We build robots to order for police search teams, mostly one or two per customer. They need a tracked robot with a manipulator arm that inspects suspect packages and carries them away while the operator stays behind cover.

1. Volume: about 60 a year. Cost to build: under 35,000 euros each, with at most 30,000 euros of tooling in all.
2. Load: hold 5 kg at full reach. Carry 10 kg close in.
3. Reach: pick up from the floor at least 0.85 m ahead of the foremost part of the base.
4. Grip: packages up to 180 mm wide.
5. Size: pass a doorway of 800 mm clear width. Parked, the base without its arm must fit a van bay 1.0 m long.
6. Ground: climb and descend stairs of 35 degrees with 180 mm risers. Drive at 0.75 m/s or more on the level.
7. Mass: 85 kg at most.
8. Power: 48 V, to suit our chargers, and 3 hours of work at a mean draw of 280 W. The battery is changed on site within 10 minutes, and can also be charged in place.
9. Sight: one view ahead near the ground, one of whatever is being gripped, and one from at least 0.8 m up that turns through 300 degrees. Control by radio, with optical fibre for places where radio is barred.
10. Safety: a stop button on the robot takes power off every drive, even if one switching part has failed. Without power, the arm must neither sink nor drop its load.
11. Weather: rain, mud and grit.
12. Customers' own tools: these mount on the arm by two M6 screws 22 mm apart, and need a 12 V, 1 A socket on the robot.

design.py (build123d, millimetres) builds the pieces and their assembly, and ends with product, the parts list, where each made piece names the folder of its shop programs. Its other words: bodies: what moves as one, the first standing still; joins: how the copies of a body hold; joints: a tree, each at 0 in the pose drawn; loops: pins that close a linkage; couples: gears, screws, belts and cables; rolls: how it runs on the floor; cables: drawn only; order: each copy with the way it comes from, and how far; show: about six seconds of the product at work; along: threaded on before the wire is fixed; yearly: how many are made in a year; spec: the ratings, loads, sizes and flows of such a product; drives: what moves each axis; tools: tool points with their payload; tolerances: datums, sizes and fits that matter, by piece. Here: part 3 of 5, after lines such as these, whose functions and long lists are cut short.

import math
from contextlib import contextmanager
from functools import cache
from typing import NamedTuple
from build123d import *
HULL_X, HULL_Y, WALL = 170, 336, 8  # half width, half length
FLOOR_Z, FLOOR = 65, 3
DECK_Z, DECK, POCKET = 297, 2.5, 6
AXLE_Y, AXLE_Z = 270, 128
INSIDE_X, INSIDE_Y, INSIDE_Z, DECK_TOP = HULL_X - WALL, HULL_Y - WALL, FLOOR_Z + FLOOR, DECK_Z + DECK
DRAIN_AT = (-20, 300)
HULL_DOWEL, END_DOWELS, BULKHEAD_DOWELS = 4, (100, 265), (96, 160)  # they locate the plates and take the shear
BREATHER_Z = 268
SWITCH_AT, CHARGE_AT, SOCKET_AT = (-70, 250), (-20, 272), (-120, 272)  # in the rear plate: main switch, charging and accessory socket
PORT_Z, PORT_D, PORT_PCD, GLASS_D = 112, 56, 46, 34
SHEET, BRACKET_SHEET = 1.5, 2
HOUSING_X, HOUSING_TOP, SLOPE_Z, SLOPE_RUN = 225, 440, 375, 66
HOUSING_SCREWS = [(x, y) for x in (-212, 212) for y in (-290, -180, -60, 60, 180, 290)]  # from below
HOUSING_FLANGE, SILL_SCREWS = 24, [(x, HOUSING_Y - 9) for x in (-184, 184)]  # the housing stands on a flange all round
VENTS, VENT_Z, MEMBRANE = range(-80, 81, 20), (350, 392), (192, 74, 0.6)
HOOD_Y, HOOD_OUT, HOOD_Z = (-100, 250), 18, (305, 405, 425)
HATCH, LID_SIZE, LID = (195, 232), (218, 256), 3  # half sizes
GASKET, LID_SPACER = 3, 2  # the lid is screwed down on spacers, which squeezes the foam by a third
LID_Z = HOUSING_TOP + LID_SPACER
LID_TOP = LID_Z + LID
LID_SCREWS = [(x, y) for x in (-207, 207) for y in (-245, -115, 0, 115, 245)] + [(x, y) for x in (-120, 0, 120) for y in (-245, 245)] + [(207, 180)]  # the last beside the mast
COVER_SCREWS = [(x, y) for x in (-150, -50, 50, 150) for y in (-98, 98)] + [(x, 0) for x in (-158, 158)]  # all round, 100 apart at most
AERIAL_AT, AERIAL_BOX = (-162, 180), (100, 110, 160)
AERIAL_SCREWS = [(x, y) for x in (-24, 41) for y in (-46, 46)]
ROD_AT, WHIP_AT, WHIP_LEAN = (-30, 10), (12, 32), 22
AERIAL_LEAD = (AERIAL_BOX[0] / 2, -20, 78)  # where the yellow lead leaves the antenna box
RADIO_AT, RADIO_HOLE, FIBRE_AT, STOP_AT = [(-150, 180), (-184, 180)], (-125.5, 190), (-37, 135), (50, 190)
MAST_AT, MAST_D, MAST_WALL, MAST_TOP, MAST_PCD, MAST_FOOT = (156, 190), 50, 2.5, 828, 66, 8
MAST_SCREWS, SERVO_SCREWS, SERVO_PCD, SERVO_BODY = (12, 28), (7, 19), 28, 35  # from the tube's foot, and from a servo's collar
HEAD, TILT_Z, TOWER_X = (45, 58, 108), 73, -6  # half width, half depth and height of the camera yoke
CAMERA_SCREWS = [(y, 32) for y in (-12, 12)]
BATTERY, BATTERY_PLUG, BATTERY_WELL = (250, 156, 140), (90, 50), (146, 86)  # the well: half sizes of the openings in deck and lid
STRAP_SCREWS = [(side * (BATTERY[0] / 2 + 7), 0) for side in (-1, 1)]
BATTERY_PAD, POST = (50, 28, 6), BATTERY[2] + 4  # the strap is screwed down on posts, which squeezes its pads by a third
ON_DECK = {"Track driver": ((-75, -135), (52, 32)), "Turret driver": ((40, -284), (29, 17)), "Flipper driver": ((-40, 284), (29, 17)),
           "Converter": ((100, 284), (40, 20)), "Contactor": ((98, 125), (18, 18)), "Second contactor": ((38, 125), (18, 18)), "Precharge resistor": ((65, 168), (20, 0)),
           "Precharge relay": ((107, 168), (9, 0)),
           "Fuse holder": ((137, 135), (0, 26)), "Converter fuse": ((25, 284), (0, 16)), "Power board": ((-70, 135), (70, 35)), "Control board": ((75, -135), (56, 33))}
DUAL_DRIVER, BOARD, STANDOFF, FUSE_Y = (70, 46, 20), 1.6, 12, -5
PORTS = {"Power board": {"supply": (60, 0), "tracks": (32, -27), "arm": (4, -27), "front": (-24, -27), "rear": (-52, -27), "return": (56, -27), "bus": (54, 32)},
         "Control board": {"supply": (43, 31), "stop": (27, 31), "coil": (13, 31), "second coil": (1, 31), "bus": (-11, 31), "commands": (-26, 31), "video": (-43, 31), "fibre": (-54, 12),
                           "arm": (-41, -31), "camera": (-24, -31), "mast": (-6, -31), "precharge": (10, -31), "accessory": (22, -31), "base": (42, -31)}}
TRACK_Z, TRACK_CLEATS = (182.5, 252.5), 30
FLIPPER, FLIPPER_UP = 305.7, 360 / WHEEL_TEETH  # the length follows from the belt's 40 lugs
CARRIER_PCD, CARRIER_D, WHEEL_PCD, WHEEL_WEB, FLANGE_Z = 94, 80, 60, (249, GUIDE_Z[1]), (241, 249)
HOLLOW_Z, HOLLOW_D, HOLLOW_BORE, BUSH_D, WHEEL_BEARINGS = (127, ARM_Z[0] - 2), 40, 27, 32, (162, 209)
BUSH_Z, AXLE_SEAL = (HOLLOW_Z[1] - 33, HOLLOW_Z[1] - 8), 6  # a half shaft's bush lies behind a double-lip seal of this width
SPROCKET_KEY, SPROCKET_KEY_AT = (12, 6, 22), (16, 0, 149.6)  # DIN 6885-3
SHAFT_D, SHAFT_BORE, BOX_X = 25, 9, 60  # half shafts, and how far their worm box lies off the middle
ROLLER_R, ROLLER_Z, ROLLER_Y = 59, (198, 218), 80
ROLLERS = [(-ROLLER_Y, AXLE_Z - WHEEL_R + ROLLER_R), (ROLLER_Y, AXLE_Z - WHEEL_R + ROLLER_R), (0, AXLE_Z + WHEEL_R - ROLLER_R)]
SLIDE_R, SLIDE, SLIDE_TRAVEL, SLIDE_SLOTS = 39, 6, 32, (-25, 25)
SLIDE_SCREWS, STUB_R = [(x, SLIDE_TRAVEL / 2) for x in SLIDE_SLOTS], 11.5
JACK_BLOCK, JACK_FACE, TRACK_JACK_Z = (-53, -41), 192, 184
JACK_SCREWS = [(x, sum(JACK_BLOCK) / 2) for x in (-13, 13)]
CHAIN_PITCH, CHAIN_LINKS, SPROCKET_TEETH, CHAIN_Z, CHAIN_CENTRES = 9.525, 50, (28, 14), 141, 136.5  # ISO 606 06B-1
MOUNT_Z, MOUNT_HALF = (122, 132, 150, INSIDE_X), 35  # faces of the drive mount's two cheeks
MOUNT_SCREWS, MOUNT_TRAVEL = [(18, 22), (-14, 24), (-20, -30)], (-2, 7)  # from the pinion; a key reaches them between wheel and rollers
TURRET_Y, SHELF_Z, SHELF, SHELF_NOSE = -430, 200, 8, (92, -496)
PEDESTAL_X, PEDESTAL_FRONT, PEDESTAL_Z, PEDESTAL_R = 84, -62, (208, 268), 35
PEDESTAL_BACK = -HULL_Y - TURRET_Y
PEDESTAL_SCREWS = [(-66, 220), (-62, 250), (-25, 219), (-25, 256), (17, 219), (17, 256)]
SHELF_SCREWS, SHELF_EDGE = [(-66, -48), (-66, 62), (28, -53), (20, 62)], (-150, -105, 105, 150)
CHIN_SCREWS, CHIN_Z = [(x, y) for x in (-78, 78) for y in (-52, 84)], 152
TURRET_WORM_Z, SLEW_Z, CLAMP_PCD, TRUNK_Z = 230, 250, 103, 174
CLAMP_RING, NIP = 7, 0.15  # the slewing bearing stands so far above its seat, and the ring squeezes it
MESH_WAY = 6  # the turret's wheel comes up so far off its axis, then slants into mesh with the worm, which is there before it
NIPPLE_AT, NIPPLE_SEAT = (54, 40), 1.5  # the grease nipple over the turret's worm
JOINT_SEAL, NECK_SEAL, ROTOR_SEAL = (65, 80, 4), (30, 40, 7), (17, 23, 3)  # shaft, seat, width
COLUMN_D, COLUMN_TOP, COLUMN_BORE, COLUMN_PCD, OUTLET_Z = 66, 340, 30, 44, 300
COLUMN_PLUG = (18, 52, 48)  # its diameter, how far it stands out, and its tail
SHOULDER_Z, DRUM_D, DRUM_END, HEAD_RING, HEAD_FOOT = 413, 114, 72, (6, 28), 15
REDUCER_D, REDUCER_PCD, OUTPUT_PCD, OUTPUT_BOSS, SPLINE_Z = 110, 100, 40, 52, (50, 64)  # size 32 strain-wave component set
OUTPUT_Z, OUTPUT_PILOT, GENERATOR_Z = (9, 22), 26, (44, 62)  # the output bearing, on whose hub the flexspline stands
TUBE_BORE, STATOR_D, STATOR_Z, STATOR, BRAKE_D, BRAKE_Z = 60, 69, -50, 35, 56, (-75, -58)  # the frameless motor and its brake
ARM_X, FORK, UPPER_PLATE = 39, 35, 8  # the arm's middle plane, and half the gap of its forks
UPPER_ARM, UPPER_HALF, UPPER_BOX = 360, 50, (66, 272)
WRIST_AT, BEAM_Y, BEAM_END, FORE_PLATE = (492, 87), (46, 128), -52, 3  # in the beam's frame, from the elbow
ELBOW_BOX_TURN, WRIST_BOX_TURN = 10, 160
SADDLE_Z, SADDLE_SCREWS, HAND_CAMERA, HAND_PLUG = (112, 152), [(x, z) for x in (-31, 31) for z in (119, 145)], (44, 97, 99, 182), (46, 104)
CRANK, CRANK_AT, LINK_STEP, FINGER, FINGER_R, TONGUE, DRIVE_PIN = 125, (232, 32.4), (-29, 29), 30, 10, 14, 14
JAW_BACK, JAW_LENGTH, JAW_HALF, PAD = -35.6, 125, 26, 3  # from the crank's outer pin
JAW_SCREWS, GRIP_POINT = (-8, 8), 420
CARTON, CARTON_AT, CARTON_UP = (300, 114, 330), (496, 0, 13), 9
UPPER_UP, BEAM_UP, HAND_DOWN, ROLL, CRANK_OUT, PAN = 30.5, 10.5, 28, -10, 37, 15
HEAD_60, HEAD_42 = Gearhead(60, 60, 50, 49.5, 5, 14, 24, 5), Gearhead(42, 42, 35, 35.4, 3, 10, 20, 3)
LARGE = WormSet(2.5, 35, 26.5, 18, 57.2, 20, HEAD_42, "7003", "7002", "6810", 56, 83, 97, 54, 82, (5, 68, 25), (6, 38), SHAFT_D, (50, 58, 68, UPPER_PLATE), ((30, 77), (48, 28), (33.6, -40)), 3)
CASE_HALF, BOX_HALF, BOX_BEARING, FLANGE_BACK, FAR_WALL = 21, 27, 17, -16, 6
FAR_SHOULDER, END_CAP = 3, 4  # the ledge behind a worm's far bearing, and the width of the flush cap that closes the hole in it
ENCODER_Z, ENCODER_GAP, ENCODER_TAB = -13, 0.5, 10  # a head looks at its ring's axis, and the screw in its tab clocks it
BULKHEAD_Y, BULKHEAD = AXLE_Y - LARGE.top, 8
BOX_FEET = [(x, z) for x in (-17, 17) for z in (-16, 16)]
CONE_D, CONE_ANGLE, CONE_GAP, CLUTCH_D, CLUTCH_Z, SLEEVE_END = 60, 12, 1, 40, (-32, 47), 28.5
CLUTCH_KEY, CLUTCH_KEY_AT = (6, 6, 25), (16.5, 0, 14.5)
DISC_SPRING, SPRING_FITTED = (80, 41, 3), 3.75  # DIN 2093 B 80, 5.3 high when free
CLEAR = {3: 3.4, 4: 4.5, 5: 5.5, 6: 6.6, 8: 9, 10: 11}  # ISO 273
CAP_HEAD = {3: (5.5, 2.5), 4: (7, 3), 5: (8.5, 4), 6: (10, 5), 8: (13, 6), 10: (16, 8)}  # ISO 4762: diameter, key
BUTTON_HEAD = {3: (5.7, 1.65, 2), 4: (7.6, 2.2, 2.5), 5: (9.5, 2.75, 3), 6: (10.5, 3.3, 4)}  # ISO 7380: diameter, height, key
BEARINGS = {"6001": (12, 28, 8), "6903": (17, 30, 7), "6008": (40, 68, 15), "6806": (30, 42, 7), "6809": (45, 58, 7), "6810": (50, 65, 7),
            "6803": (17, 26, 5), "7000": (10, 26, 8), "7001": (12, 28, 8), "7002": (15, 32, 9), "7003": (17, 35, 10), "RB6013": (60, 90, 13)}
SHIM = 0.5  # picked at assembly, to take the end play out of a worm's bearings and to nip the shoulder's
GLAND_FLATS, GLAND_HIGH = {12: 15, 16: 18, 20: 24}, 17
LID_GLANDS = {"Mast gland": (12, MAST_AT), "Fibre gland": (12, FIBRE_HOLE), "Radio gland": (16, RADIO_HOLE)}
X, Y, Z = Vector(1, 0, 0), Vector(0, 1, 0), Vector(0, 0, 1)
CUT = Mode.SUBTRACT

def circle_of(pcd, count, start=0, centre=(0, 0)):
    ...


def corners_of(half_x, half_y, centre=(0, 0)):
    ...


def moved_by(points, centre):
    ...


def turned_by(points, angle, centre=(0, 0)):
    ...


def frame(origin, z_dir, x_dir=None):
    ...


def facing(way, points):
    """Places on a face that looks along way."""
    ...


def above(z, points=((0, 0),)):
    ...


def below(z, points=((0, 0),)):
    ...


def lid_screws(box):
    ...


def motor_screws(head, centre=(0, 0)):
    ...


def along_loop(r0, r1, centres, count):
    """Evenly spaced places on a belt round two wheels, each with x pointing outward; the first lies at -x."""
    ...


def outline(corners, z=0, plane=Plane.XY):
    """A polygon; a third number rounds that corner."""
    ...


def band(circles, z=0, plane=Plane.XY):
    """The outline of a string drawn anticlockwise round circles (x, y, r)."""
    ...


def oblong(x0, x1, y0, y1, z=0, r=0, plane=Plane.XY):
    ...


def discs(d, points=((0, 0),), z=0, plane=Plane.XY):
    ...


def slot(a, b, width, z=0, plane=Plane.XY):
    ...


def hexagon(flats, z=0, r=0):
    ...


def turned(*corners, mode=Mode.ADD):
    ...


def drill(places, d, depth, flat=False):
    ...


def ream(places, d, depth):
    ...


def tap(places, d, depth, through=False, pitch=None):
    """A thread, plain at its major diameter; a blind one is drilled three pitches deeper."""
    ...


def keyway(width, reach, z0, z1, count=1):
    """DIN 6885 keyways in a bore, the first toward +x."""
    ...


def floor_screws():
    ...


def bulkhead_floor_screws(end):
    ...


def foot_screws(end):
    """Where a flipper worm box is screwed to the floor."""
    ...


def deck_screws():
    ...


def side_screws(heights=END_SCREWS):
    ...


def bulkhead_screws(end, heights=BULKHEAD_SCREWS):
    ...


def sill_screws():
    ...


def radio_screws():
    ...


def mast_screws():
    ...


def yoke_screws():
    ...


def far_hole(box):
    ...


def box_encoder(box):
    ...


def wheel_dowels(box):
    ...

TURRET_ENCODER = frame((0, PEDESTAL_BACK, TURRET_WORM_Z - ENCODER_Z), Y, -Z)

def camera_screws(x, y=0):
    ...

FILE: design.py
def make_jaw_carrier():
    """About the crank's outer pin."""
    u, v = LINK_STEP
    with BuildPart() as part:
        extrude(outline([(13, JAW_BACK), (33, JAW_BACK), (33, v + 9, 3), (13, v + 9)], -FINGER / 2), FINGER)
        extrude(band([(0, 0, 9), (14, -9, 0), (14, v + 9, 0), (u, v, 9)], -TONGUE / 2), TONGUE)
        extrude(outline([(5, 0), (5, -9), (13, -9, 4.2), (13, -14), (14, -14), (14, 0)], -TONGUE / 2), TONGUE)
        extrude(slot((23, -12), (23, v), 13, -FINGER / 2), FINGER, mode=CUT)
        ream(above(TONGUE / 2, [(0, 0), LINK_STEP]), 10, TONGUE)
        tap(facing(-Y, [(23, JAW_BACK, z) for z in JAW_SCREWS]), 5, 12)
        drill(facing(X, [(33, v - 8, 0)]), 5, 3.5)
    return part.part


def make_jaw():
    """From the carrier's end; the gripping face lies at -y."""
    tip = 8 + JAW_LENGTH
    with BuildPart() as part:
        extrude(outline([(8, -12), (tip, -12), (tip, 0), (92, 16, 8), (48, 16), (42, 0, 8.5), (8, 0)], -JAW_HALF), 2 * JAW_HALF)
        extrude([oblong(z - 5.25, z + 5.25, 34, tip + 8, -8, 5.2, Plane.ZX) for z in (-15.5, 0, 15.5)], 24, mode=CUT)
        drill(facing(-Y, [(23, -12, z) for z in JAW_SCREWS]), 9.5, 5.5, flat=True)
        drill(facing(Y, [(23, 0, z) for z in JAW_SCREWS]), CLEAR[5], 6.5)
    return part.part


def make_jaw_pad():
    with BuildPart() as part:
        extrude(oblong(32, 8 + JAW_LENGTH, -JAW_HALF, JAW_HALF, r=2), PAD)
    return part.part


# ---------------------------------------------------------------- circuit boards
def make_board(name, pegs=()):
    x, y = ON_DECK[name][1]
    with BuildPart() as part:
        extrude(oblong(-x - 5, x + 5, -y - 5, y + 5), BOARD)
        drill(above(BOARD, corners_of(x, y)), 3.2, BOARD)
        if pegs:
            drill(above(BOARD, pegs), 2.4, BOARD)
    return part.part


def make_power_board():
    return make_board("Power board", [(PORTS["Power board"][branch][0], FUSE_Y) for branch in ("tracks", "arm", "front", "rear")])  # for the fuse holders' pegs


def make_control_board():
    return make_board("Control board")


# ---------------------------------------------------------------- bought parts
COLLAR_SCREW = frame((17.5, 5, 7.5), Y)


def make_cap_screw(d, length):
    head, key = CAP_HEAD[d]
    with BuildPart() as part:
        turned((0, -length), (d / 2, -length, min(0.12 * d, 0.6)), (d / 2, 0), (head / 2, 0), (head / 2, d, 0.1 * d), (0, d))
        extrude(hexagon(key, 0.45 * d), d, mode=CUT)
    return part.part

def make_button_screw(d, length):
    head, high, key = BUTTON_HEAD[d]
    with BuildPart() as part:
        turned((0, -length), (d / 2, -length, min(0.12 * d, 0.6)), (d / 2, 0), (head / 2, 0), (head / 2, 0.15 * high), (0.45 * head, 0.4 * high), (0.65 * key, high), (0, high))
        extrude(hexagon(key, 0.3 * high), high, mode=CUT)
    return part.part


def make_hexagon_bolt(d, length, flats, high):
    with BuildPart() as part:
        turned((0, -length), (d / 2, -length, 0.6), (d / 2, 0), (0, 0))
        extrude(hexagon(flats), high)
    return part.part


def make_nut(d, flats, high):
    with BuildPart() as part:
        extrude(hexagon(flats), high)
        drill(above(high), d, high)
    return part.part


def make_ring(inside, outside, high):
    """A washer, bush, standoff or magnetic ring."""
    with BuildPart() as part:
        turned((inside / 2, 0), (outside / 2, 0), (outside / 2, high), (inside / 2, high))
    return part.part


def make_flanged_bush(inside, outside, length, flange, thick):
    with BuildPart() as part:
        turned((inside / 2, -length, 0.3), (outside / 2, -length, 0.3), (outside / 2, 0), (flange / 2, 0), (flange / 2, thick), (inside / 2, thick, 0.3))
    return part.part


def make_shaft_collar():
    with BuildPart() as part:
        turned((SHAFT_D / 2, 0, 0.5), (22.5, 0, 0.5), (22.5, 15, 0.5), (SHAFT_D / 2, 15, 0.5))
        extrude(oblong(0, 23, -0.75, 0.75), 15, mode=CUT)
        drill([COLLAR_SCREW * Pos(0, 0, 18)], 9, 18)
        drill([COLLAR_SCREW], CLEAR[5], 5)
        drill([COLLAR_SCREW], 5, 22)
    return part.part


def make_clinch_nut():
    with BuildPart() as part:
        turned((2, -0.9), (2.7, -0.9), (2.7, 0), (3.95, 0), (3.95, 2), (2, 2))
    return part.part


def make_insert():
    with BuildPart() as part:
        turned((2, -8), (2.5, -8), (2.5, 0), (2, 0))
    return part.part


def make_port_glass():
    with BuildPart() as part:
        extrude(discs(GLASS_D - 0.2), 3)
    return part.part


def make_pin(d, length):
    with BuildPart() as part:
        turned((0, 0), (d / 2, 0, 0.1 * d), (d / 2, length, 0.1 * d), (0, length))
    return part.part


def make_spring_pin(d, length):
    """ISO 8752, as it sits in its hole; free, it is 0.5 larger."""
    with BuildPart() as part:
        turned((0.3 * d, 0), (d / 2, 0, 0.1 * d), (d / 2, length, 0.1 * d), (0.3 * d, length))
        extrude(oblong(0, d, -0.05 * d, 0.05 * d), length, mode=CUT)
    return part.part


def make_key(width, high, length):
    """DIN 6885 A, standing on x = 0 and centred along z."""
    with BuildPart() as part:
        extrude(slot((0, (width - length) / 2), (0, (length - width) / 2), width, plane=Plane.YZ), high)
    return part.part


def make_square_key(width, high, length):
    """DIN 6885 B, placed like the others."""
    with BuildPart() as part:
        Box(high, width, length, align=(Align.MIN, Align.CENTER, Align.CENTER))
    return part.part


def make_thumb_screw():
    """DIN 464 M5 x 12."""
    with BuildPart() as part:
        turned((0, -12), (2.5, -12, 0.6), (2.5, 0), (5, 0), (5, 7.5), (10, 7.5, 0.4), (10, 11.5, 0.4), (0, 11.5))
    return part.part


def make_patch(length, width, thick):
    """A self-adhesive pad or membrane."""
    with BuildPart() as part:
        extrude(oblong(-length / 2, length / 2, -width / 2, width / 2, r=3), thick)
    return part.part


def make_gland(thread, length, leads):
    """Its rubber insert has a hole (diameter, x) for each lead."""
    flats = GLAND_FLATS[thread]
    with BuildPart() as part:
        turned((0, -length), (thread / 2, -length, 0.5), (thread / 2, 5), (flats / 2, 5), (flats / 2, GLAND_HIGH, 3), (0, GLAND_HIGH))
        extrude(hexagon(flats), 4)
        for d, x in leads:
            drill(above(GLAND_HIGH, [(x, 0)]), d, GLAND_HIGH + length)
    return part.part


def make_disc_spring():
    """As fitted, with its inner edge on z = 0."""
    outside, inside, t = DISC_SPRING
    with BuildPart() as part:
        turned((inside / 2, 0), (inside / 2 + 1, 0), (outside / 2, SPRING_FITTED - t), (outside / 2, SPRING_FITTED), (outside / 2 - 1, SPRING_FITTED), (inside / 2, t))
    return part.part


def make_grease_nipple():
    """DIN 71412 A, M6."""
    with BuildPart() as part:
        turned((0, -5.5), (3, -5.5, 0.5), (3, 3), (2.2, 4), (2.2, 6), (3.25, 7), (3.25, 8), (2, 10.5), (0, 10.5))
        extrude(hexagon(7), 3)
    return part.part


def make_inner_ring(size):
    d, outside, width = BEARINGS[size]
    with BuildPart() as part:
        turned((d / 2, 0, 0.3), (d / 2 + 0.16 * (outside - d), 0), (d / 2 + 0.16 * (outside - d), width), (d / 2, width, 0.3))
    return part.part


def make_outer_ring(size):
    d, outside, width = BEARINGS[size]
    with BuildPart() as part:
        turned((d / 2 + 0.16 * (outside - d) + 0.25, 0), (outside / 2, 0, 0.3), (outside / 2, width, 0.3), (d / 2 + 0.16 * (outside - d) + 0.25, width))
    return part.part


def make_lip_seal():
    with BuildPart() as part:
        turned((22.5, 2), (24, 2), (25, 5), (32, 5), (32, 0), (34, 0, 0.5), (34, 7, 0.5), (22.5, 7))
    return part.part


def make_slim_seal(shaft, seat, width):
    with BuildPart() as part:
        turned((shaft / 2, 1), (shaft / 2 + 0.8, 1), (shaft / 2 + 1.2, width - 1), (seat / 2 - 1, width - 1), (seat / 2 - 1, 0), (seat / 2, 0, 0.3), (seat / 2, width, 0.3), (shaft / 2, width))
    return part.part


def make_end_cap(box):
    """A rubber-covered steel cup; its closed face is z = 0."""
    r = far_hole(box) / 2
    with BuildPart() as part:
        turned((0, 0), (r, 0, 0.3), (r, END_CAP, 0.5), (r - 1.5, END_CAP), (r - 1.5, 1.5), (0, 1.5))
    return part.part


def make_o_ring():
    with BuildPart() as part:
        Torus(14.75, 0.75)
    return part.part


def make_lock_nut():
    with BuildPart() as part:
        turned((20, 0), (29, 0, 1), (29, 9, 2), (20, 9))
        extrude([outline(turned_by([(26.5, -3), (30, -3), (30, 3), (26.5, 3)], 90 * k)) for k in range(4)], 9, mode=CUT)
    return part.part


def make_chain():
    radii = [n * CHAIN_PITCH / math.tau for n in SPROCKET_TEETH]
    pins = [(place * Pos(0.13, 0)).position for place in along_loop(*radii, CHAIN_CENTRES, CHAIN_LINKS)]
    with BuildPart() as part:
        for z in (CHAIN_Z - 5.3, CHAIN_Z + 2.9):
            extrude(band([(0, 0, radii[0] + 4.2), (CHAIN_CENTRES, 0, radii[1] + 4.2)], z) - band([(0, 0, radii[0] - 4), (CHAIN_CENTRES, 0, radii[1] - 4)], z), 2.4)
        extrude(discs(6.35, pins, CHAIN_Z - 2.9), 5.8)
    return part.part


def flange_thickness(head):
    return head.screw * 2 - 1


def make_gearmotor(head, length):
    """Planetary gearhead, motor and encoder; the mounting face is z = 0."""
    r = head.body / 2
    with BuildPart() as part:
        turned((0, -length), (r - 1, -length, 1), (r - 1, -0.75 * length), (r, -0.75 * length), (r, -0.4 * length), (r - 0.5, -0.4 * length), (r - 0.5, 1 - 0.4 * length), (r, 1 - 0.4 * length), (r, 0),
               (head.pilot / 2 - 0.01, 0), (head.pilot / 2 - 0.01, 3, 0.3), (head.pilot / 2 - 3, 3), (head.pilot / 2 - 3, 2), (head.shaft / 2 + 0.05, 2), (head.shaft / 2 + 0.05, -12), (0, -12))
        if head.flange:
            extrude(oblong(-head.flange / 2 - 0.2, head.flange / 2 + 0.2, -head.flange / 2 - 0.2, head.flange / 2 + 0.2, -flange_thickness(head), 2) - discs(head.pilot, z=-flange_thickness(head)), flange_thickness(head))
            drill(above(0, motor_screws(head)), CLEAR[head.screw], flange_thickness(head))
        else:
            drill(above(0, motor_screws(head)), head.screw, 6)
    return part.part


def make_motor_shaft(head):
    with BuildPart() as part:
        turned((0, -11.9), (head.shaft / 2 - 0.01, -11.9), (head.shaft / 2 - 0.01, head.shaft_length, 0.5), (0, head.shaft_length))
        extrude(oblong(0, head.shaft / 2 + 0.4 * head.key, -head.key / 2, head.key / 2, head.shaft_length - 3 - 1.25 * head.shaft), 1.25 * head.shaft)
    return part.part


def make_encoder_head(reach):
    """Its code ring lies reach under the mounting face."""
    nose = reach - ENCODER_GAP
    with BuildPart() as part:
        turned((0, -nose), (3.25, -nose), (3.25, -6), (3.95, -6, 0.5), (3.95, 9, 0.5), (0, 9))
        extrude(slot((0, 0), (ENCODER_TAB, 0), 10), 3)
        drill(above(3, [(ENCODER_TAB, 0)]), CLEAR[3], 3)
    return part.part


def make_reducer_case():
    """The circular spline."""
    a, b = SPLINE_Z
    with BuildPart() as part:
        turned((41.2, a - 3), (44.99, a - 3, 0.5), (44.99, a), (REDUCER_D / 2, a, 0.5), (REDUCER_D / 2, b, 0.5), (41.2, b))
        drill(above(b, circle_of(REDUCER_PCD, 8, 22.5)), CLEAR[5], b - a)
    return part.part


def make_flexspline():
    face, boss, end = OUTPUT_Z[1], OUTPUT_BOSS / 2 - 0.02, SPLINE_Z[1] - 1
    with BuildPart() as part:
        turned((13, face), (boss, face, 0.3), (boss, face + 3), (41, face + 3, 0.5), (41, end), (40, end), (40, face + 4), (13, face + 4))
        drill(below(face, circle_of(OUTPUT_PCD, 8, 22.5)), CLEAR[8], 4)
    return part.part


def make_wave_generator():
    a, b = GENERATOR_Z
    with BuildPart() as part:
        turned((7, a, 0.3), (13, a), (13, SPLINE_Z[0]), (39.9, SPLINE_Z[0], 0.5), (39.9, b), (7, b))
        keyway(4, 8.8, a, b)
    return part.part


def make_brake_body():
    a, b = BRAKE_Z
    with BuildPart() as part:
        turned((15.2, a), (BRAKE_D / 2, a, 0.3), (BRAKE_D / 2, b, 1), (15.2, b))
        drill(below(a, circle_of(46, 3)), 3, 11)
    return part.part


def make_brake_hub():
    a, b = BRAKE_Z
    with BuildPart() as part:
        turned((7, a), (8.5, a), (8.5, a + 1), (15, a + 1), (15, b + 1), (7, b + 1))
        keyway(4, 8.8, a, b + 1)
    return part.part


def make_rotor_encoder():
    """A ring with a notch for the motor's leads."""
    with BuildPart() as part:
        extrude(discs(TUBE_BORE - 0.06) - discs(37), 5)
        extrude(oblong(22, TUBE_BORE / 2, -4, 4), 5, mode=CUT)
    return part.part


def make_angle_plug(thread, d, out, tail):
    """A right-angle bulkhead plug; its lead leaves toward +x."""
    with BuildPart() as part:
        turned((0, -6), (thread / 2, -6, 0.5), (thread / 2, 0), (d / 2, 0), (d / 2, out / 2), (d / 2 - 1, out / 2), (d / 2 - 1, out + d / 2, 2), (0, out + d / 2))
        extrude(hexagon(d + 2), 5)
        extrude(discs(d - 3, [(0, out)], plane=Plane.YZ), 0.6 * tail)
        extrude(discs(d - 1, [(0, out)], 0.6 * tail, Plane.YZ), 4)
        extrude(discs(9, [(0, out)], 0.6 * tail, Plane.YZ), 0.4 * tail)
    return part.part


def make_column_plug():
    """With its two coupling nuts, and the screwed clamp that grips the lead."""
    d, out, tail = COLUMN_PLUG
    with BuildPart() as part:
        add(make_angle_plug(16, d, out, tail))
        extrude(discs(d + 3, z=16), 14)
        extrude(discs(d + 1, [(0, out)], 14, Plane.YZ), 10)
        extrude(oblong(-5, 5, out - 13, out + 10, 0.6 * tail, 2, Plane.YZ), 6)
        extrude(discs(4, [(0.6 * tail + 3, out - 10)], -7, Plane.XZ), 14)
    return part.part


def make_unit(size, screws):
    """A cased electrical unit, screwed from below, with its terminal strip on top."""
    x, y, high = size[0] / 2, size[1] / 2, size[2]
    with BuildPart() as part:
        extrude(oblong(-x, x, -y, y, r=2), high - 4)
        extrude(oblong(3 - x, x - 3, 3 - y, y - 3, r=1), high)
        drill(below(0, corners_of(*screws)), 3, 8)
    return part.part


def make_contactor():
    with BuildPart() as part:
        extrude(oblong(-23, 23, -23, 23, r=3), 10)
        extrude(discs(40), 52)
        extrude(discs(8, corners_of(11, 0)), 62)
        drill(below(0, corners_of(*ON_DECK["Contactor"][1])), 3, 8)
    return part.part


def make_battery():
    with BuildPart() as part:
        Box(*BATTERY, align=(Align.CENTER, Align.CENTER, Align.MIN))
        fillet(part.edges(), 4)
        extrude(Pos(*BATTERY_PLUG) * oblong(-20, 20, -14, 14, BATTERY[2], 3), 14)
        extrude(oblong(-55, 55, -38, 38, BATTERY[2] - 36, 8), 36, mode=CUT)
        extrude(oblong(-56, 56, -10, 10, BATTERY[2] - 10), 10)  # the carrying handle, over its recess
    return part.part


def make_fibre_unit():
    with BuildPart() as part:
        extrude(oblong(-25, 25, -16, 16, r=3), 14)
        extrude(oblong(-32, 32, -22, 22, 14, 3), 13)
        turned((0, 27), (14, 27), (14, 42, 3), (0, 42))
        drill(below(0, corners_of(20, 0)), 3, 8)
    return part.part


def make_panel_part(thread, inside, d, high, knob):
    """A socket, switch or button with a threaded barrel behind the panel."""
    with BuildPart() as part:
        turned((0, -inside), (thread / 2, -inside, 0.5), (thread / 2, 0), (d / 2, 0), (d / 2, high / 2), (knob / 2 - 4, high / 2), (knob / 2 - 4, 0.6 * high), (knob / 2, 0.6 * high), (knob / 2, high, 0.2 * high), (0, high))
    return part.part


def make_driving_camera():
    with BuildPart() as part:
        turned((0, -6), (7, -6), (9, -8), (12, -8), (12, 0), (14, 0), (14, 22, 1), (0, 22))
    return part.part


def make_hand_camera():
    d, _, a, b = HAND_CAMERA
    with BuildPart() as part:
        turned((0, a), (d / 2, a, 2), (d / 2, a + 30), (d / 2 - 0.5, a + 30), (d / 2 - 0.5, a + 31), (d / 2, a + 31), (d / 2, b), (d / 2 - 2.5, b), (d / 2 - 2.5, b - 16), (0, b - 16))
        extrude(discs(4.5, [(a + 16, 0), (a + 60, 0)], d / 2 - 1, Plane.ZX), 2)
        drill(camera_screws(d / 2), 4, 7)
    return part.part


def make_zoom_camera():
    with BuildPart() as part:
        extrude(oblong(6, 58, -28, 28, -50, 3), 96)
        extrude(discs(44, [(32, 0)], 46), 4)
        extrude(discs(38, [(32, 0)], 47), 3, mode=CUT)
        drill(facing(Y, [(x, 28, z) for z, x in CAMERA_SCREWS]), 4, 8)
    return part.part


def servo_threads():
    return [frame((0, side * 22.4, -z), Y * side) for side in (-1, 1) for z in SERVO_SCREWS]


def make_servo_case():
    with BuildPart() as part:
        turned((8.1, -SERVO_BODY), (22.4, -SERVO_BODY, 1), (22.4, 0), (28, 0), (28, 14, 1), (8.1, 14))
        drill(servo_threads(), 4, 8)
    return part.part


def make_servo_output():
    with BuildPart() as part:
        turned((0, 1 - SERVO_BODY), (8, 1 - SERVO_BODY), (8, 14.1), (20, 14.1), (20, 20, 0.5), (0, 20))
        drill(above(20, circle_of(SERVO_PCD, 4)), 4, 5.9)
    return part.part


def make_rod_antenna():
    with BuildPart() as part:
        turned((0, -14), (5, -14), (5, 0), (8, 0), (8, 56, 1), (6.5, 56), (6, 180), (4.5, 320), (1.5, 384), (0, 384))
    return part.part


def make_whip_antenna():
    lean = Plane((0, 0, 34), z_dir=(-math.sin(math.radians(WHIP_LEAN)), 0, math.cos(math.radians(WHIP_LEAN))))
    with BuildPart() as part:
        turned((0, -14), (5, -14), (5, 0), (10, 0), (10, 24, 3), (6, 24), (6, 40, 2), (0, 40))
        for d, start, end in ((8, 0, 48), (2, 48, 745), (4.5, 745, 755)):
            extrude(discs(d, z=start, plane=lean), end - start)
    return part.part


def make_carton():
    with BuildPart() as part:
        Box(*CARTON)
        fillet(part.edges(), 3)
        Box(*(size - 6 for size in CARTON), mode=CUT)
    return part.part


# ---------------------------------------------------------------- putting it together
# Every screw and nut in metal goes in with medium threadlocker, and the worm boxes are filled with grease
# The hull's plates, pedestal, chin cover, housing flange, antenna box, fibre link, mast foot and the arm's covers are laid in sealant
# Bought bushes, seals, dowels and bearings are drawn at their nominal size, without the oversize that makes them grip
PLACES, BODIES, JOINS, STEPS = {}, {"hull": []}, [], [[]]
JOINTS, COUPLES, DRIVES, LOOPS = [], [], [], []
HOME, ABOUT_TURN, FLIP = Location(), Rot(0, 0, 180), Rot(180, 0, 0)


def listed(vector):
    return [round(v, 5) for v in vector]


def way_of(place, local=Z):
    return (place * Pos(local)).position - place.position


def point_on(place, *local):
    return listed((place * Pos(*local)).position)


def copy_of(name, body, place):
    PLACES.setdefault(name, []).append(place)
    copy = f"{name}-{len(PLACES[name])}"
    BODIES.setdefault(body, []).append(copy)
    return copy


def step(copies, way=None, travel=150, **more):
    """One step of the assembly: straight in from way, or along the moves of a list."""
    move = {} if way is None else {"path": [listed(v) for v in way]} if isinstance(way, list) else {"from": listed(way), "travel": travel}
    STEPS[-1].append({"put": list(copies), **move, **more})


def fit(name, body, place, way=None, travel=150, joined=None, **more):
    copy = copy_of(name, body, place)
    step([copy], way, travel, **more)
    if joined:
        JOINS.append([copy, *joined])
    return copy


def fit_all(name, body, places, joined=None, travel=80, sign=1):
    """Screws, nuts and the like: each comes in along its own axis."""
    by_way = {}
    for place in places:
        copy = copy_of(name, body, place)
        by_way.setdefault(tuple(listed(way_of(place) * sign)), []).append(copy)
        if joined:
            JOINS.append([copy, *joined])
    for way, copies in by_way.items():
        step(copies, Vector(way), travel)


def screws(size, body, base, places, travel=None):
    name = f"Button screw {size[1:]}" if size[0] == "B" else f"Cap screw {size}"
    fit_all(name, body, [base * place for place in places], travel=travel or int(size.split("x")[1]) + 12)


def unit(parts, way, travel=150):
    """The parts (name, body, place) of one bought unit go in together."""
    copies = [copy_of(*part) for part in parts]
    step(copies, way, travel)
    return copies


def bearing(size, place, inner_body, outer_body, way, travel=100):
    return unit([(f"Bearing {size} inner ring", inner_body, place), (f"Bearing {size} outer ring", outer_body, place)], way, travel)


def seated(rings, shaft, housing):
    JOINS.extend([[rings[0], shaft, "press"], [rings[1], housing, "press"]])


@contextmanager
def aside(name, way, travel=200):
    """What is fitted inside is built on the bench first."""
    STEPS.append([])
    yield
    steps = STEPS.pop()
    STEPS[-1].append({"group": name, "steps": steps})
    step([f"@{name}"], way, travel)


def hinge(name, on, moves, place, travel=None, axis=None):
    JOINTS.append({"name": name, "type": "hinge", "on": on, "moves": moves, "at": listed(place.position), "axis": listed(axis or way_of(place)), **({"range": list(travel)} if travel else {})})


def drive(joint, motor, rated, peak, speed, brake=True):
    DRIVES.append({"joint": joint, "by": motor, "rated": rated, "peak": peak, "speed": speed, "brake": brake})


def fit_encoder(name, body, place, travel=30):
    fit(name, body, place, way_of(place), travel)
    screws("M3x10", body, place, above(3, [(ENCODER_TAB, 0)]))


def fit_belt(name, cords, body, place, travel):
    """It comes out of its mould with the cords in it."""
    with aside(f"{name.lower()} {len(PLACES.get(name, [])) + 1}", way_of(place), travel):
        ply = fit(cords, body, place)
        return fit(name, body, place, way_of(place), 80, (ply, "overmould"))


def worm_place(place, worm, turn):
    """Where the worm lies when its wheel is turned so far in the box at place."""
    return place * frame((0, worm.centres, 0), X, -Y) * Rot(0, 0, turn * worm.teeth % 360)


def gearmotor(name, body, shaft_body, place, shaft_place, way, travel=200):
    return unit([(name, body, place), (f"{name} shaft", shaft_body, shaft_place)], way, travel)


def motor_bolts(head, body, place):
    screws("M5x18" if head.screw == 5 else "M3x12", body, place, below(-flange_thickness(head), motor_screws(head)))


def fit_worm_motor(joint, motor_name, box, place, reach, turn, body):
    """A shim and the gearmotor close the worm's bore."""
    spins, worm_at, way = f"{joint} worm", worm_place(place, box, turn), way_of(place, X)
    fit("Large shim" if box is LARGE else "Small shim", body, worm_at * Pos(0, 0, reach - 3 - SHIM), way, 20)
    motor_at = place * frame((reach, box.centres, 0), -X, Y)
    motor = gearmotor(motor_name, body, spins, motor_at, worm_at * Pos(0, 0, reach) * FLIP, way, 50)
    motor_bolts(box.gearhead, body, motor_at)
    hinge(spins, body, spins, worm_at)
    return motor


def far_bearing(joint, box, worm_at, body, way, travel):
    return bearing(box.far_bearing, worm_at * Pos(0, 0, FAR_WALL - box.radius), f"{joint} worm", body, way, travel)


def near_bearing(joint, box, worm_at, reach, body):
    return bearing(box.worm_bearing, worm_at * Pos(0, 0, reach - 3 - SHIM - BEARINGS[box.worm_bearing][2]), f"{joint} worm", body, way_of(worm_at), 40)


def wheel_on(shaft, size, box, body, place):
    """The encoder's ring and the worm wheel, on their flange."""
    fit(f"{size} encoder ring", body, place * Pos(0, 0, ENCODER_Z - 3), -way_of(place), 50, (shaft, "glue"))
    wheel = fit(f"{size} worm wheel", body, place, way_of(place), 60)
    thread, pcd, length = box.wheel_screws
    screws(f"M{thread}x{length}", body, place, above(box.face / 2, circle_of(pcd, 6, 30)), 40)
    return wheel


def fixed_output(size, box, body, place):
    """The wheel is screwed and dowelled to its shaft, which carries both bearings."""
    shaft = fit(f"{size} output shaft", body, place)
    wheel = wheel_on(shaft, size, box, body, place)
    fit_all(f"{size} wheel dowel", body, [place * hole for hole in above(FLANGE_BACK, wheel_dowels(box))], (shaft, "press"), 60)
    return wheel, (shaft, shaft)


def slipping_output(body, place):
    """The wheel lies between two cones, each of which carries a bearing."""
    shaft, up, keyed = fit("Clutch shaft", body, place), way_of(place), place * Rot(0, 0, 90)
    fit("Small encoder ring", body, place * Pos(0, 0, ENCODER_Z - 3), -up, 50, (shaft, "glue"))
    for seat in (keyed, keyed * ABOUT_TURN):
        fit("Clutch key", body, seat * Pos(*CLUTCH_KEY_AT), way_of(seat, X), 20)
    wheel = fit("Flipper worm wheel", body, place, up, 70)
    return wheel, (fit("Clutch cone", body, keyed, up, 60), shaft)


def worm_box(joint, box, motor_name, place, turn, body, out_body, sense, flipper=False):
    """A worm gearbox with its motor; sense is 1 if its wheel turns with the joint, -1 if its case does. A flipper's has a foot and a slip clutch."""
    size, up, shaft_at, sides = "Large" if box is LARGE else "Small", way_of(place), place * Rot(0, 0, turn), (place, place * Rot(0, 180, 0))
    case = fit("Flipper worm case" if flipper else f"{size} worm case", body, place)
    worm_at, along = worm_place(place, box, turn), way_of(place, X)
    far = far_bearing(joint, box, worm_at, body, along, 170)
    with aside(f"{joint} output", up, 90):
        wheel, journals = slipping_output(out_body, shaft_at) if flipper else fixed_output(size, box, out_body, shaft_at)
    for side, journal in zip(sides, journals):
        rings = bearing(box.bearing, side * Pos(0, 0, BOX_BEARING), out_body, body, way_of(side), 40)
        seated(rings, journal, fit(f"{size} worm lid", body, side, way_of(side), 40))
    if flipper:  # the nut is set on the bench, against a torque wrench, before the lids are screwed down
        nut_at = shaft_at * Pos(0, 0, SLEEVE_END + 2 * SPRING_FITTED)
        for spring_at in (shaft_at * Pos(0, 0, SLEEVE_END), nut_at * FLIP):
            fit("Disc spring", out_body, spring_at, up, 30)
        fit("Lock nut", out_body, nut_at, up, 30)
        for side in sides:
            screws("M4x12", body, side, above(BOX_HALF, lid_screws(box)))
    # The worm is screwed into mesh. An anvil in the case's far hole backs it until both bearings are pressed home, and a cap then closes the hole
    worm = fit(f"{size} worm", f"{joint} worm", worm_at, along, 2 * box.radius + 10, lead=box.lead, at=listed(worm_at.position))
    for rings in (far, near_bearing(joint, box, worm_at, box.radius, body)):
        seated(rings, worm, case)
    fit(f"{size} end cap", body, worm_at * Pos(0, 0, -box.radius), -along, 20, (case, "press"))
    motor = fit_worm_motor(joint, motor_name, box, place, box.radius, turn, body)
    fit_encoder("Flipper encoder head" if flipper else "Encoder head", body, place * box_encoder(box), 40 if flipper else 30)
    COUPLES.append({"follows": f"{joint} worm", "drive": joint, "ratio": sense * box.teeth, "between": [worm, wheel]})
    return motor


ENDS = {"front": HOME, "rear": ABOUT_TURN}  # the rear half is the front half turned round
SIDES = {side: frame((0, 0, 0), X * side, Y * side) for side in (1, -1)}
TURRET_AT = Pos(0, TURRET_Y, 0)
TURRET_BOX = frame((0, TURRET_Y, TURRET_WORM_Z), -Z, Y)
FLIPPER_BOX = frame((-BOX_X, -AXLE_Y, AXLE_Z), -X, Z)
DRIVE_AT = SIDES[1] * Pos(CHAIN_CENTRES - AXLE_Y, AXLE_Z)
SHOULDER = frame((0, TURRET_Y, SHOULDER_Z), -X, -Y)
TUBE_AT = SHOULDER * Rot(0, 0, UPPER_UP)
UPPER = TUBE_AT * Pos(0, 0, -ARM_X)
ELBOW = UPPER * Pos(UPPER_ARM, 0)
BEAM = ELBOW * Rot(0, 0, BEAM_UP - UPPER_UP)
ELBOW_BOX, WRIST_BOX = BEAM * Rot(0, 0, ELBOW_BOX_TURN), BEAM * Location(WRIST_AT, WRIST_BOX_TURN)
HAND = BEAM * Location(WRIST_AT, -HAND_DOWN - BEAM_UP)
ROLL_AT = HAND * frame((0, 0, 0), X, -Z)
GRIPPER = ROLL_AT * Rot(0, 0, ROLL) * frame((0, 0, 0), Y, Z)
YOKE = Location((*MAST_AT, MAST_TOP + 20), (0, 0, PAN))
BRACKET = YOKE * frame((TOWER_X + 6, 0, TILT_Z), -Y, X)
OUTLET = frame((COLUMN_D / 2 - 3, TURRET_Y, OUTLET_Z), X, Z)
WHEELS = {}


def corner(end, side):
    """The name of a corner, and the frames of its wheel and its flipper. Side 1 is the driven one."""
    name = f"{end} {'left' if (side > 0) == (end == 'front') else 'right'}"
    wheel = ENDS[end] * Pos(0, -AXLE_Y, AXLE_Z) * SIDES[side]
    return name, wheel, wheel * Rot(0, 0, 180 - FLIPPER_UP if side > 0 else FLIPPER_UP)


def fit_dowels(side, points, plate):
    """Through a side of the hull into the edge of a plate."""
    fit_all("Hull dowel", "hull", [side * hole for hole in above(INSIDE_X - WALL, points)], (plate, "press"), 30)


def build_hull():
    fit("Hull floor", "hull", Pos(0, 0, FLOOR_Z))
    front = fit("Hull front", "hull", frame((0, -HULL_Y, 0), Y, -X), Z)
    rear = fit("Hull rear", "hull", frame((0, HULL_Y, 0), -Y, X), Z)
    for sign, side in SIDES.items():
        plate = side * Pos(0, 0, INSIDE_X)
        fit("Hull side", "hull", plate, way_of(side))
        for end, end_plate_copy in ((-sign, front), (sign, rear)):
            fit_dowels(side, [(y, z) for y, z in side_screws(END_DOWELS) if y * end > 0], end_plate_copy)
        screws("BM4x16", "hull", plate, above(WALL, side_screws()))
        fit("Breather", "hull", plate * Pos(0, BREATHER_Z, WALL), way_of(side), 40)
    screws("BM4x12", "hull", HOME, below(FLOOR_Z, floor_screws()))
    fit("Drain valve", "hull", frame((*DRAIN_AT, FLOOR_Z), -Z), -Z, 20)
    fit("Main switch", "hull", frame((SWITCH_AT[0], HULL_Y, SWITCH_AT[1]), Y), Y, 60)
    for name, (x, z) in (("Charging socket", CHARGE_AT), ("Panel socket", SOCKET_AT)):
        fit(name, "hull", frame((x, HULL_Y, z), Y), Y, 40)
    port = frame((0, -HULL_Y, PORT_Z), -Y, X)
    fit("Driving camera", "hull", port * Pos(0, 0, -WALL) * FLIP, [Y * 20, Z * 220])
    fit("Port seal", "hull", port * Pos(0, 0, 0.6), -Y, 30)
    fit("Port glass", "hull", port * Pos(0, 0, 1.2), -Y, 30)
    fit("Port bezel", "hull", port, -Y, 30)
    screws("M3x12", "hull", port, below(-WALL, circle_of(PORT_PCD, 4, 45)))
    fit("Trunk gland", "hull", frame((0, -INSIDE_Y, TRUNK_Z), Y, X), Y, 20)


def build_axle(end):
    turn, flippers = ENDS[end], f"{end} flippers"
    for side in SIDES:
        name, at, _ = corner(end, side)
        body, out, keyed = f"{name} wheel", way_of(at), at * Rot(0, 0, 90)
        with aside(f"{name} carrier", out, 60):
            carrier = fit("Bearing carrier", "hull", at)
            rings = [bearing("6008", at * Pos(0, 0, WHEEL_BEARINGS[0]), body, "hull", -out, 60)]
            fit("Bearing spacer", body, at, out, 70)
            rings.append(bearing("6008", at * Pos(0, 0, WHEEL_BEARINGS[1]), body, "hull", out, 60))
            fit("Lip seal", "hull", at * Pos(0, 0, WHEEL_BEARINGS[1] + 17), out, 30, (carrier, "press"))
        screws("M5x14", "hull", at, above(HULL_X + 6, circle_of(CARRIER_PCD, 6)), 80)
        with aside(f"{name} shaft", out, 130):
            shaft = fit("Hollow shaft", body, keyed)
            fit("Shaft bush", body, at * Pos(0, 0, BUSH_Z[0]), out, 40, (shaft, "press"))
            fit("Axle seal", body, at * Pos(0, 0, HOLLOW_Z[1] - 1 - AXLE_SEAL), out, 20, (shaft, "press"))
            fit("Seal sleeve", body, at * Pos(0, 0, WHEEL_BEARINGS[1] + BEARINGS["6008"][2]), -out, 130, (shaft, "press"))
        for pair in rings:
            seated(pair, shaft, carrier)
        if side > 0:
            fit("Sprocket key", body, keyed * Pos(*SPROCKET_KEY_AT), Z, 200)
        WHEELS[name, "sprocket"] = fit("Large sprocket" if side > 0 else "Idler spacer", body, keyed, [out * -45, Z * 230])
        fit("Lock nut", body, at * Pos(0, 0, CHAIN_Z - 2.65 - 9), [out * -25, Z * 230])
        hinge(body, "hull", body, at * Pos(0, 0, sum(TRACK_Z) / 2), axis=X)
    box = turn * FLIPPER_BOX
    with aside(f"{end} flipper box", [way_of(turn, Y) * 14, Z * 260]):
        motor = worm_box(flippers, LARGE, "Flipper gearmotor", box, FLIPPER_UP - 90, "hull", flippers, 1, flipper=True)
        for angle in (-90, 90):
            fit("Long key", flippers, box * Rot(0, 0, FLIPPER_UP + angle) * Pos(9, 0, 0), way_of(box), 80)
        bulkhead = fit("Bulkhead", "hull", turn * frame((0, BULKHEAD - BULKHEAD_Y, 0), -Y, X), way_of(turn, Y), 30)
        screws("M6x16", "hull", box, facing(Y, [(x, LARGE.top + BULKHEAD, z) for x, z in BOX_FEET]))
    for side, base in SIDES.items():
        fit_dowels(turn * base, bulkhead_screws(-side, BULKHEAD_DOWELS), bulkhead)
        screws("BM4x16", "hull", turn * base, above(HULL_X, bulkhead_screws(-side)))
    screws("BM4x12", "hull", turn, below(FLOOR_Z, bulkhead_floor_screws(-1)))
    screws("BM6x16", "hull", turn, below(FLOOR_Z, foot_screws(-1)))
    hinge(flippers, "hull", flippers, box, (-60, 160))
    drive(flippers, motor, 200, 260, 18)  # a motor of 0.57 N m, geared 980:1 at 38%; raising the nose with the loaded arm out takes 185
    for side in SIDES:
        _, at, arm = corner(end, side)
        collar_at = at * Pos(0, 0, HOLLOW_Z[0] - 16.6)
        fit("Thrust washer", flippers, at * Pos(0, 0, HOLLOW_Z[0] - 1.6), Z, 220)
        collar = fit("Shaft collar", flippers, collar_at, Z, 220)
        shaft = fit("Long half shaft" if side > 0 else "Short half shaft", flippers, arm * Pos(0, 0, 1 - side * BOX_X), way_of(arm), 400)
        screws("M5x16", flippers, collar_at, [COLLAR_SCREW], 220)
        JOINS.append([collar, shaft, "clamp"])


def build_drive(end):
    name, wheel, _ = corner(end, 1)
    at, pinion = ENDS[end] * DRIVE_AT, f"{name} pinion"
    out, face = way_of(at), at * Pos(0, 0, MOUNT_Z[0])
    with aside(f"{name} drive", Z, 260):
        mount = fit("Drive mount", "hull", at)
        rings = bearing("6903", at * Pos(0, 0, MOUNT_Z[2]), pinion, "hull", -out, 60)
        sprocket = fit("Small sprocket", pinion, at, -out, 60)
        seated(rings, sprocket, mount)
        motor = gearmotor("Track gearmotor", "hull", pinion, face, face, -out, 50)
        motor_bolts(HEAD_60, "hull", face)
    fit_all("Washer M8", "hull", [at * place for place in above(HULL_X, MOUNT_SCREWS)], travel=20)
    screws("M8x20", "hull", at, above(HULL_X + 1.6, MOUNT_SCREWS))
    chain = fit("Chain", "hull", wheel, in_place="threaded")
    hinge(pinion, "hull", pinion, at * Pos(0, 0, CHAIN_Z), axis=X)
    COUPLES.append({"follows": pinion, "drive": f"{name} wheel", "between": [sprocket, WHEELS[name, "sprocket"]], "belt": chain})
    drive(f"{name} wheel", motor, 43, 110, 450)

def build_turret():
    with aside("turret", -Y, 200):
        pedestal = fit("Pedestal", "hull", TURRET_AT)
        worm_at = worm_place(TURRET_BOX, LARGE, 30)
        with aside("turret worm", Y, 170):
            worm = fit("Turret worm", "turret worm", worm_at)
            far = far_bearing("turret", LARGE, worm_at, "hull", -Y, 40)
            near = near_bearing("turret", LARGE, worm_at, PEDESTAL_BACK, "hull")
        JOINS.append([far[0], worm, "press"])
        seated(near, worm, pedestal)
        with aside("turret hub", [-(X + Z) * MESH_WAY, Z * -70]):
            hub = fit("Turret hub", "turret", TURRET_AT * Pos(0, 0, TURRET_WORM_Z))
            wheel = wheel_on(hub, "Large", LARGE, "turret", TURRET_BOX * Rot(0, 0, 30))
        ring_at = TURRET_AT * Pos(0, 0, SLEW_Z + BEARINGS["RB6013"][2])
        with aside("column", Z, 40):  # the clamp ring presses the outer ring into the pedestal
            column = fit("Column", "turret", TURRET_AT)
            with aside("clamp ring", -Z, 30):
                ring = fit("Clamp ring", "hull", ring_at)
                fit("Joint seal", "hull", ring_at * Pos(0, 0, 1), -Z, 20, (ring, "press"))
            seated(bearing("RB6013", TURRET_AT * Pos(0, 0, SLEW_Z), "turret", "hull", -Z, 40), column, pedestal)
        screws("BM5x16", "hull", ring_at, above(CLAMP_RING, circle_of(CLAMP_PCD, 8, 22.5)))
        screws("M6x45", "turret", TURRET_AT, below(TURRET_WORM_Z - LARGE.face / 2, circle_of(COLUMN_PCD, 6)), 70)
        motor = fit_worm_motor("turret", "Turret gearmotor", LARGE, TURRET_BOX, PEDESTAL_BACK, 30, "hull")
        fit_encoder("Long encoder head", "hull", TURRET_AT * TURRET_ENCODER, 70)
        shelf = TURRET_AT * Pos(0, 0, SHELF_Z)
        with aside("shelf", -Z, 40):
            plate = fit("Shelf", "hull", shelf)
            fit("Neck seal", "hull", shelf * Pos(0, 0, NECK_SEAL[2]) * FLIP, Z, 20, (plate, "press"))
        screws("M6x20", "hull", shelf, below(0, SHELF_SCREWS))
    screws("M8x22", "hull", HOME, facing(Y, [(x, -INSIDE_Y, z) for x, z in PEDESTAL_SCREWS]))
    screws("M4x16", "hull", HOME, facing(Y, [(x, -INSIDE_Y, SHELF_Z + SHELF / 2) for x in SHELF_EDGE]))
    fit("Chin cover", "hull", TURRET_AT * Pos(0, 0, CHIN_Z), -Y, 180)
    screws("M4x12", "hull", shelf, below(-5, CHIN_SCREWS), 70)
    fit("Column plug", "turret", OUTLET, X, 30)
    fit("Grease nipple", "hull", TURRET_AT * Pos(*NIPPLE_AT, PEDESTAL_Z[1] - NIPPLE_SEAT), Z, 12)
    hinge("turret", "hull", "turret", TURRET_AT * Pos(0, 0, SLEW_Z), (-90, 90))
    COUPLES.append({"follows": "turret worm", "drive": "turret", "ratio": -LARGE.teeth, "between": [worm, wheel]})
    drive("turret", motor, 60, 110, 21)


def build_electrics():
    fit("Battery tray", "hull", frame((0, 0, INSIDE_Z), X, Y), Z, 260)
    fit_all("Battery post", "hull", above(INSIDE_Z + SHEET, STRAP_SCREWS), travel=260)
    screws("BM5x16", "hull", HOME, below(FLOOR_Z, STRAP_SCREWS))
    with aside("deck", Z, 80):
        deck = fit("Deck", "hull", Pos(0, 0, DECK_Z))
        for name, (centre, half) in ON_DECK.items():
            holes = corners_of(*half, centre)
            if "board" in name:
                fit_all("Standoff", "hull", above(DECK_Z, holes), (deck, "press"), 30, -1)
                fit(name, "hull", Pos(*centre, DECK_Z + STANDOFF), Z, 70)
                screws("BM3x8", "hull", HOME, above(DECK_Z + STANDOFF + BOARD, holes))
            else:
                fit({"Turret driver": "Dual driver", "Flipper driver": "Dual driver", "Second contactor": "Contactor"}.get(name, name), "hull", Pos(*centre, DECK_TOP), Z, 70)
                screws("BM3x8", "hull", HOME, below(DECK_Z, holes))
    screws("BM4x10", "hull", HOME, above(DECK_TOP, deck_screws()))
    with aside("housing", Z, 120):
        shell, panels = fit("Housing shell", "hull", SIDES[1]), []
        fit_all("Clinch nut", "hull", below(HOUSING_TOP - SHEET, LID_SCREWS), (shell, "press"), 160)
        for side in SIDES:  # TIG welded, then powder coated
            panel = frame((side * HOUSING_X, 0, 0), -Y * side, X * side)
            with aside(f"housing side {len(panels) + 1}", X * side, 50):
                panels.append(fit("Housing side", "hull", panel, joined=(shell, "weld")))
                fit_all("Clinch nut", "hull", above(DECK_TOP + SHEET, [p for p in HOUSING_SCREWS if p[0] * side > 0]), (panels[-1], "press"), 160)
            hood_at, half = Pos(0, sum(HOOD_Y) / 2, 0) * panel, (HOOD_Y[1] - HOOD_Y[0]) / 2
            hood = fit("Vent hood", "hull", hood_at, X * side, 40, (panels[-1], "weld"))
            for z in (-half, half - SHEET):
                JOINS.append([fit("Hood end", "hull", hood_at * Pos(0, 0, z), X * side, 40, (hood, "weld")), panels[-1], "weld"])
        for end, turn in ENDS.items():
            with aside(f"{end} sill", -Z, 30):
                sill = fit("Housing sill", "hull", turn * Pos(0, 0, DECK_TOP), joined=(shell, "weld"))
                fit_all("Clinch nut", "hull", [turn * hole for hole in above(DECK_TOP + SHEET, SILL_SCREWS)], (sill, "press"), 20)
        for side, panel in zip(SIDES, panels):
            fit("Vent membrane", "hull", frame((side * (HOUSING_X - SHEET), 0, sum(VENT_Z) / 2), -X * side, Y), [X * -side * 60, Z * 120], joined=(panel, "glue"))
    screws("BM4x10", "hull", HOME, below(DECK_Z, HOUSING_SCREWS + sill_screws()))


def build_battery():
    """It goes in last, through the lid, and is changed the same way: ten screws, two thumb screws and its plug."""
    fit("Battery", "hull", Pos(0, 0, INSIDE_Z + SHEET), Z, 400)
    top = INSIDE_Z + SHEET + POST
    with aside("strap", Z, 260):
        strap = fit("Battery strap", "hull", frame((0, 0, top), X, Y))
        for x in (-90, 90):
            fit("Battery pad", "hull", Pos(x, 0, top) * FLIP, -Z, 20, (strap, "glue"))
    fit_all("Thumb screw", "hull", above(top + SHEET, STRAP_SCREWS), travel=260)
    with aside("battery cover", Z, 30):
        cover = fit("Battery cover", "hull", Pos(0, 0, LID_TOP + LID_SPACER))
        fit_all("Lid spacer", "hull", above(LID_TOP, COVER_SCREWS), (cover, "glue"), 20, -1)
    screws("BM4x10", "hull", HOME, above(LID_TOP + LID_SPACER + BRACKET_SHEET, COVER_SCREWS))


def servo(joint, on, moves, place, turn, way):
    motor = unit([("Head servo", on, place), ("Head servo output", moves, place * Rot(0, 0, turn))], way, 70)
    drive(joint, motor, 2, 4, 30, brake=False)


def build_lid():
    fit("Lid gasket", "hull", Pos(0, 0, HOUSING_TOP), Z, 30)
    fit_all("Lid spacer", "hull", above(HOUSING_TOP, LID_SCREWS), travel=20)
    with aside("lid", Z, 80):
        lid = fit("Lid", "hull", Pos(0, 0, LID_Z))
        for name, (thread, centre) in LID_GLANDS.items():
            fit(name, "hull", frame((*centre, LID_TOP), Z, Y), Z, 20)
            fit(f"Gland nut M{thread}", "hull", frame((*centre, LID_Z), -Z), -Z, 20)
        fit_all("Clinch nut", "hull", below(LID_Z, COVER_SCREWS), (lid, "press"), 20)
        fit("Cover gasket", "hull", Pos(0, 0, LID_TOP), Z, 30, (lid, "glue"))
        for centre in RADIO_AT:
            fit("Radio", "hull", Pos(*centre, LID_TOP), Z, 30)
        fit("Fibre link", "hull", Pos(*FIBRE_AT, LID_TOP), Z, 30)
        screws("BM3x8", "hull", HOME, below(LID_Z, radio_screws() + corners_of(20, 0, FIBRE_AT)))
        with aside("antennas", Z, 130):
            at = Pos(*AERIAL_AT, LID_TOP)
            box = fit("Antenna box", "hull", at)
            fit_all("Insert", "hull", [at * place for place in below(0, AERIAL_SCREWS)], (box, "press"), 20)
            fit("Antenna lead bush", "hull", at * frame(AERIAL_LEAD, X), X, 20, (box, "press"))
            for name, centre in (("Rod antenna", ROD_AT), ("Whip antenna", WHIP_AT)):
                fit(name, "hull", at * Pos(*centre, AERIAL_BOX[2]), Z, 30)
                fit("Antenna nut", "hull", at * Pos(*centre, AERIAL_BOX[2] - 9), -Z, 170)
        screws("BM4x10", "hull", HOME, below(LID_Z, moved_by(AERIAL_SCREWS, AERIAL_AT)))
        fit("Stop button", "hull", Pos(*STOP_AT, LID_TOP), Z, 50)
        fit("Stop button nut", "hull", Pos(*STOP_AT, LID_Z - 4), -Z, 50)
        foot, tube = Pos(*MAST_AT, LID_TOP), Pos(*MAST_AT, LID_TOP + MAST_FOOT)
        fit("Mast foot", "hull", foot, Z, 30)
        screws("BM5x10", "hull", foot, below(-LID, circle_of(MAST_PCD, 4, 45)))
        fit("Mast", "hull", tube, Z, 60)
        servo("pan", "hull", "camera yoke", Pos(*MAST_AT, MAST_TOP), PAN, Z)
        screws("BM4x8", "hull", tube, mast_screws())
        fit("Camera yoke", "camera yoke", YOKE, Z, 30)
        screws("BM4x14", "camera yoke", YOKE, above(10, circle_of(SERVO_PCD, 4, -90)[:3]))
        tilt = YOKE * frame((TOWER_X - 14, 0, TILT_Z), X, Y)
        servo("tilt", "camera yoke", "camera", tilt, 45, way_of(tilt))
        screws("BM4x10", "camera yoke", YOKE, yoke_screws())
        fit("Camera bracket", "camera", BRACKET, way_of(tilt), 80)
        screws("BM4x6", "camera", BRACKET, facing(X, [(BRACKET_SHEET, y, z) for y, z in circle_of(SERVO_PCD, 4, 45)]))
        fit("Zoom camera", "camera", BRACKET, way_of(tilt), 80)
        screws("BM4x8", "camera", BRACKET, facing(Y, [(x, 30, z) for z, x in CAMERA_SCREWS]))
    screws("BM4x10", "hull", HOME, above(LID_TOP, LID_SCREWS[:-1]))
    fit("Button screw M4x10", "hull", Pos(*LID_SCREWS[-1], LID_TOP), [Z * 22, X * 120])  # under the camera head
    hinge("pan", "hull", "camera yoke", YOKE, (-170 - PAN, 170 - PAN))
    hinge("tilt", "camera yoke", "camera", tilt, (-45, 90), -way_of(tilt))


def build_tensioner(at):
    out = way_of(at)
    slide = fit("Roller slide", "hull", at, out, 60)
    fit_all("Washer M6", "hull", [at * place for place in above(HULL_X + SLIDE, SLIDE_SCREWS)], travel=60)
    screws("M6x16", "hull", at, above(HULL_X + SLIDE + 1.6, SLIDE_SCREWS), 60)
    fit("Jack block", "hull", at, out, 60)
    screws("M5x30", "hull", at, above(JACK_FACE, JACK_SCREWS))
    fit("Jack nut", "hull", at * frame((0, JACK_BLOCK[0], TRACK_JACK_Z), -Y), -Z, 70)
    fit("Jack screw", "hull", at * frame((0, -STUB_R - 80, TRACK_JACK_Z), -Y), -Z, 100)
    return slide


def build_rollers():
    for side, base in SIDES.items():
        for k, centre in reversed(list(enumerate(ROLLERS))):
            at, body = base * Pos(*centre), f"{'left' if side > 0 else 'right'} roller {k + 1}"
            out = way_of(at)
            if centre == ROLLERS[2]:
                axle = build_tensioner(at)
            else:
                axle = fit("Roller axle", "hull", at, out, 40)
                fit("Washer M10", "hull", at * Pos(0, 0, INSIDE_X - 2), -out, 20)
                screws("M10x25", "hull", at, below(INSIDE_X - 2))
            with aside(body, out, 60):
                roller = fit("Roller", body, at)
                rings = [bearing("6001", at * Pos(0, 0, z), "hull", body, out * way, 30) for z, way in ((ROLLER_Z[0], -1), (ROLLER_Z[1] - 8, 1))]
            fit("Roller washer", "hull", at * Pos(0, 0, ROLLER_Z[1]), out, 20)
            screws("BM5x10", "hull", at, above(ROLLER_Z[1] + 1.2))
            for pair in rings:
                seated(pair, axle, roller)
            hinge(body, "hull", body, at * Pos(0, 0, sum(ROLLER_Z) / 2), axis=X)
            WHEELS[body] = roller


def build_tracks():
    for end in ENDS:
        for side in SIDES:
            name, at, _ = corner(end, side)
            WHEELS[name] = fit("Main wheel", f"{name} wheel", at, way_of(at), 170)
    for end, other in (("front", "rear"), ("rear", "front")):
        name, at, _ = corner(end, 1)
        idler, track = corner(other, -1)[0], fit_belt("Main track", "Track cords", "hull", at, 170)
        COUPLES.append({"follows": f"{idler} wheel", "drive": f"{name} wheel", "between": [WHEELS[idler], WHEELS[name]], "belt": track})
        for k in range(len(ROLLERS)):
            roller = f"{name.split()[1]} roller {k + 1}"
            COUPLES.append({"follows": roller, "drive": f"{name} wheel", "between": [WHEELS[roller], WHEELS[name]], "belt": track})
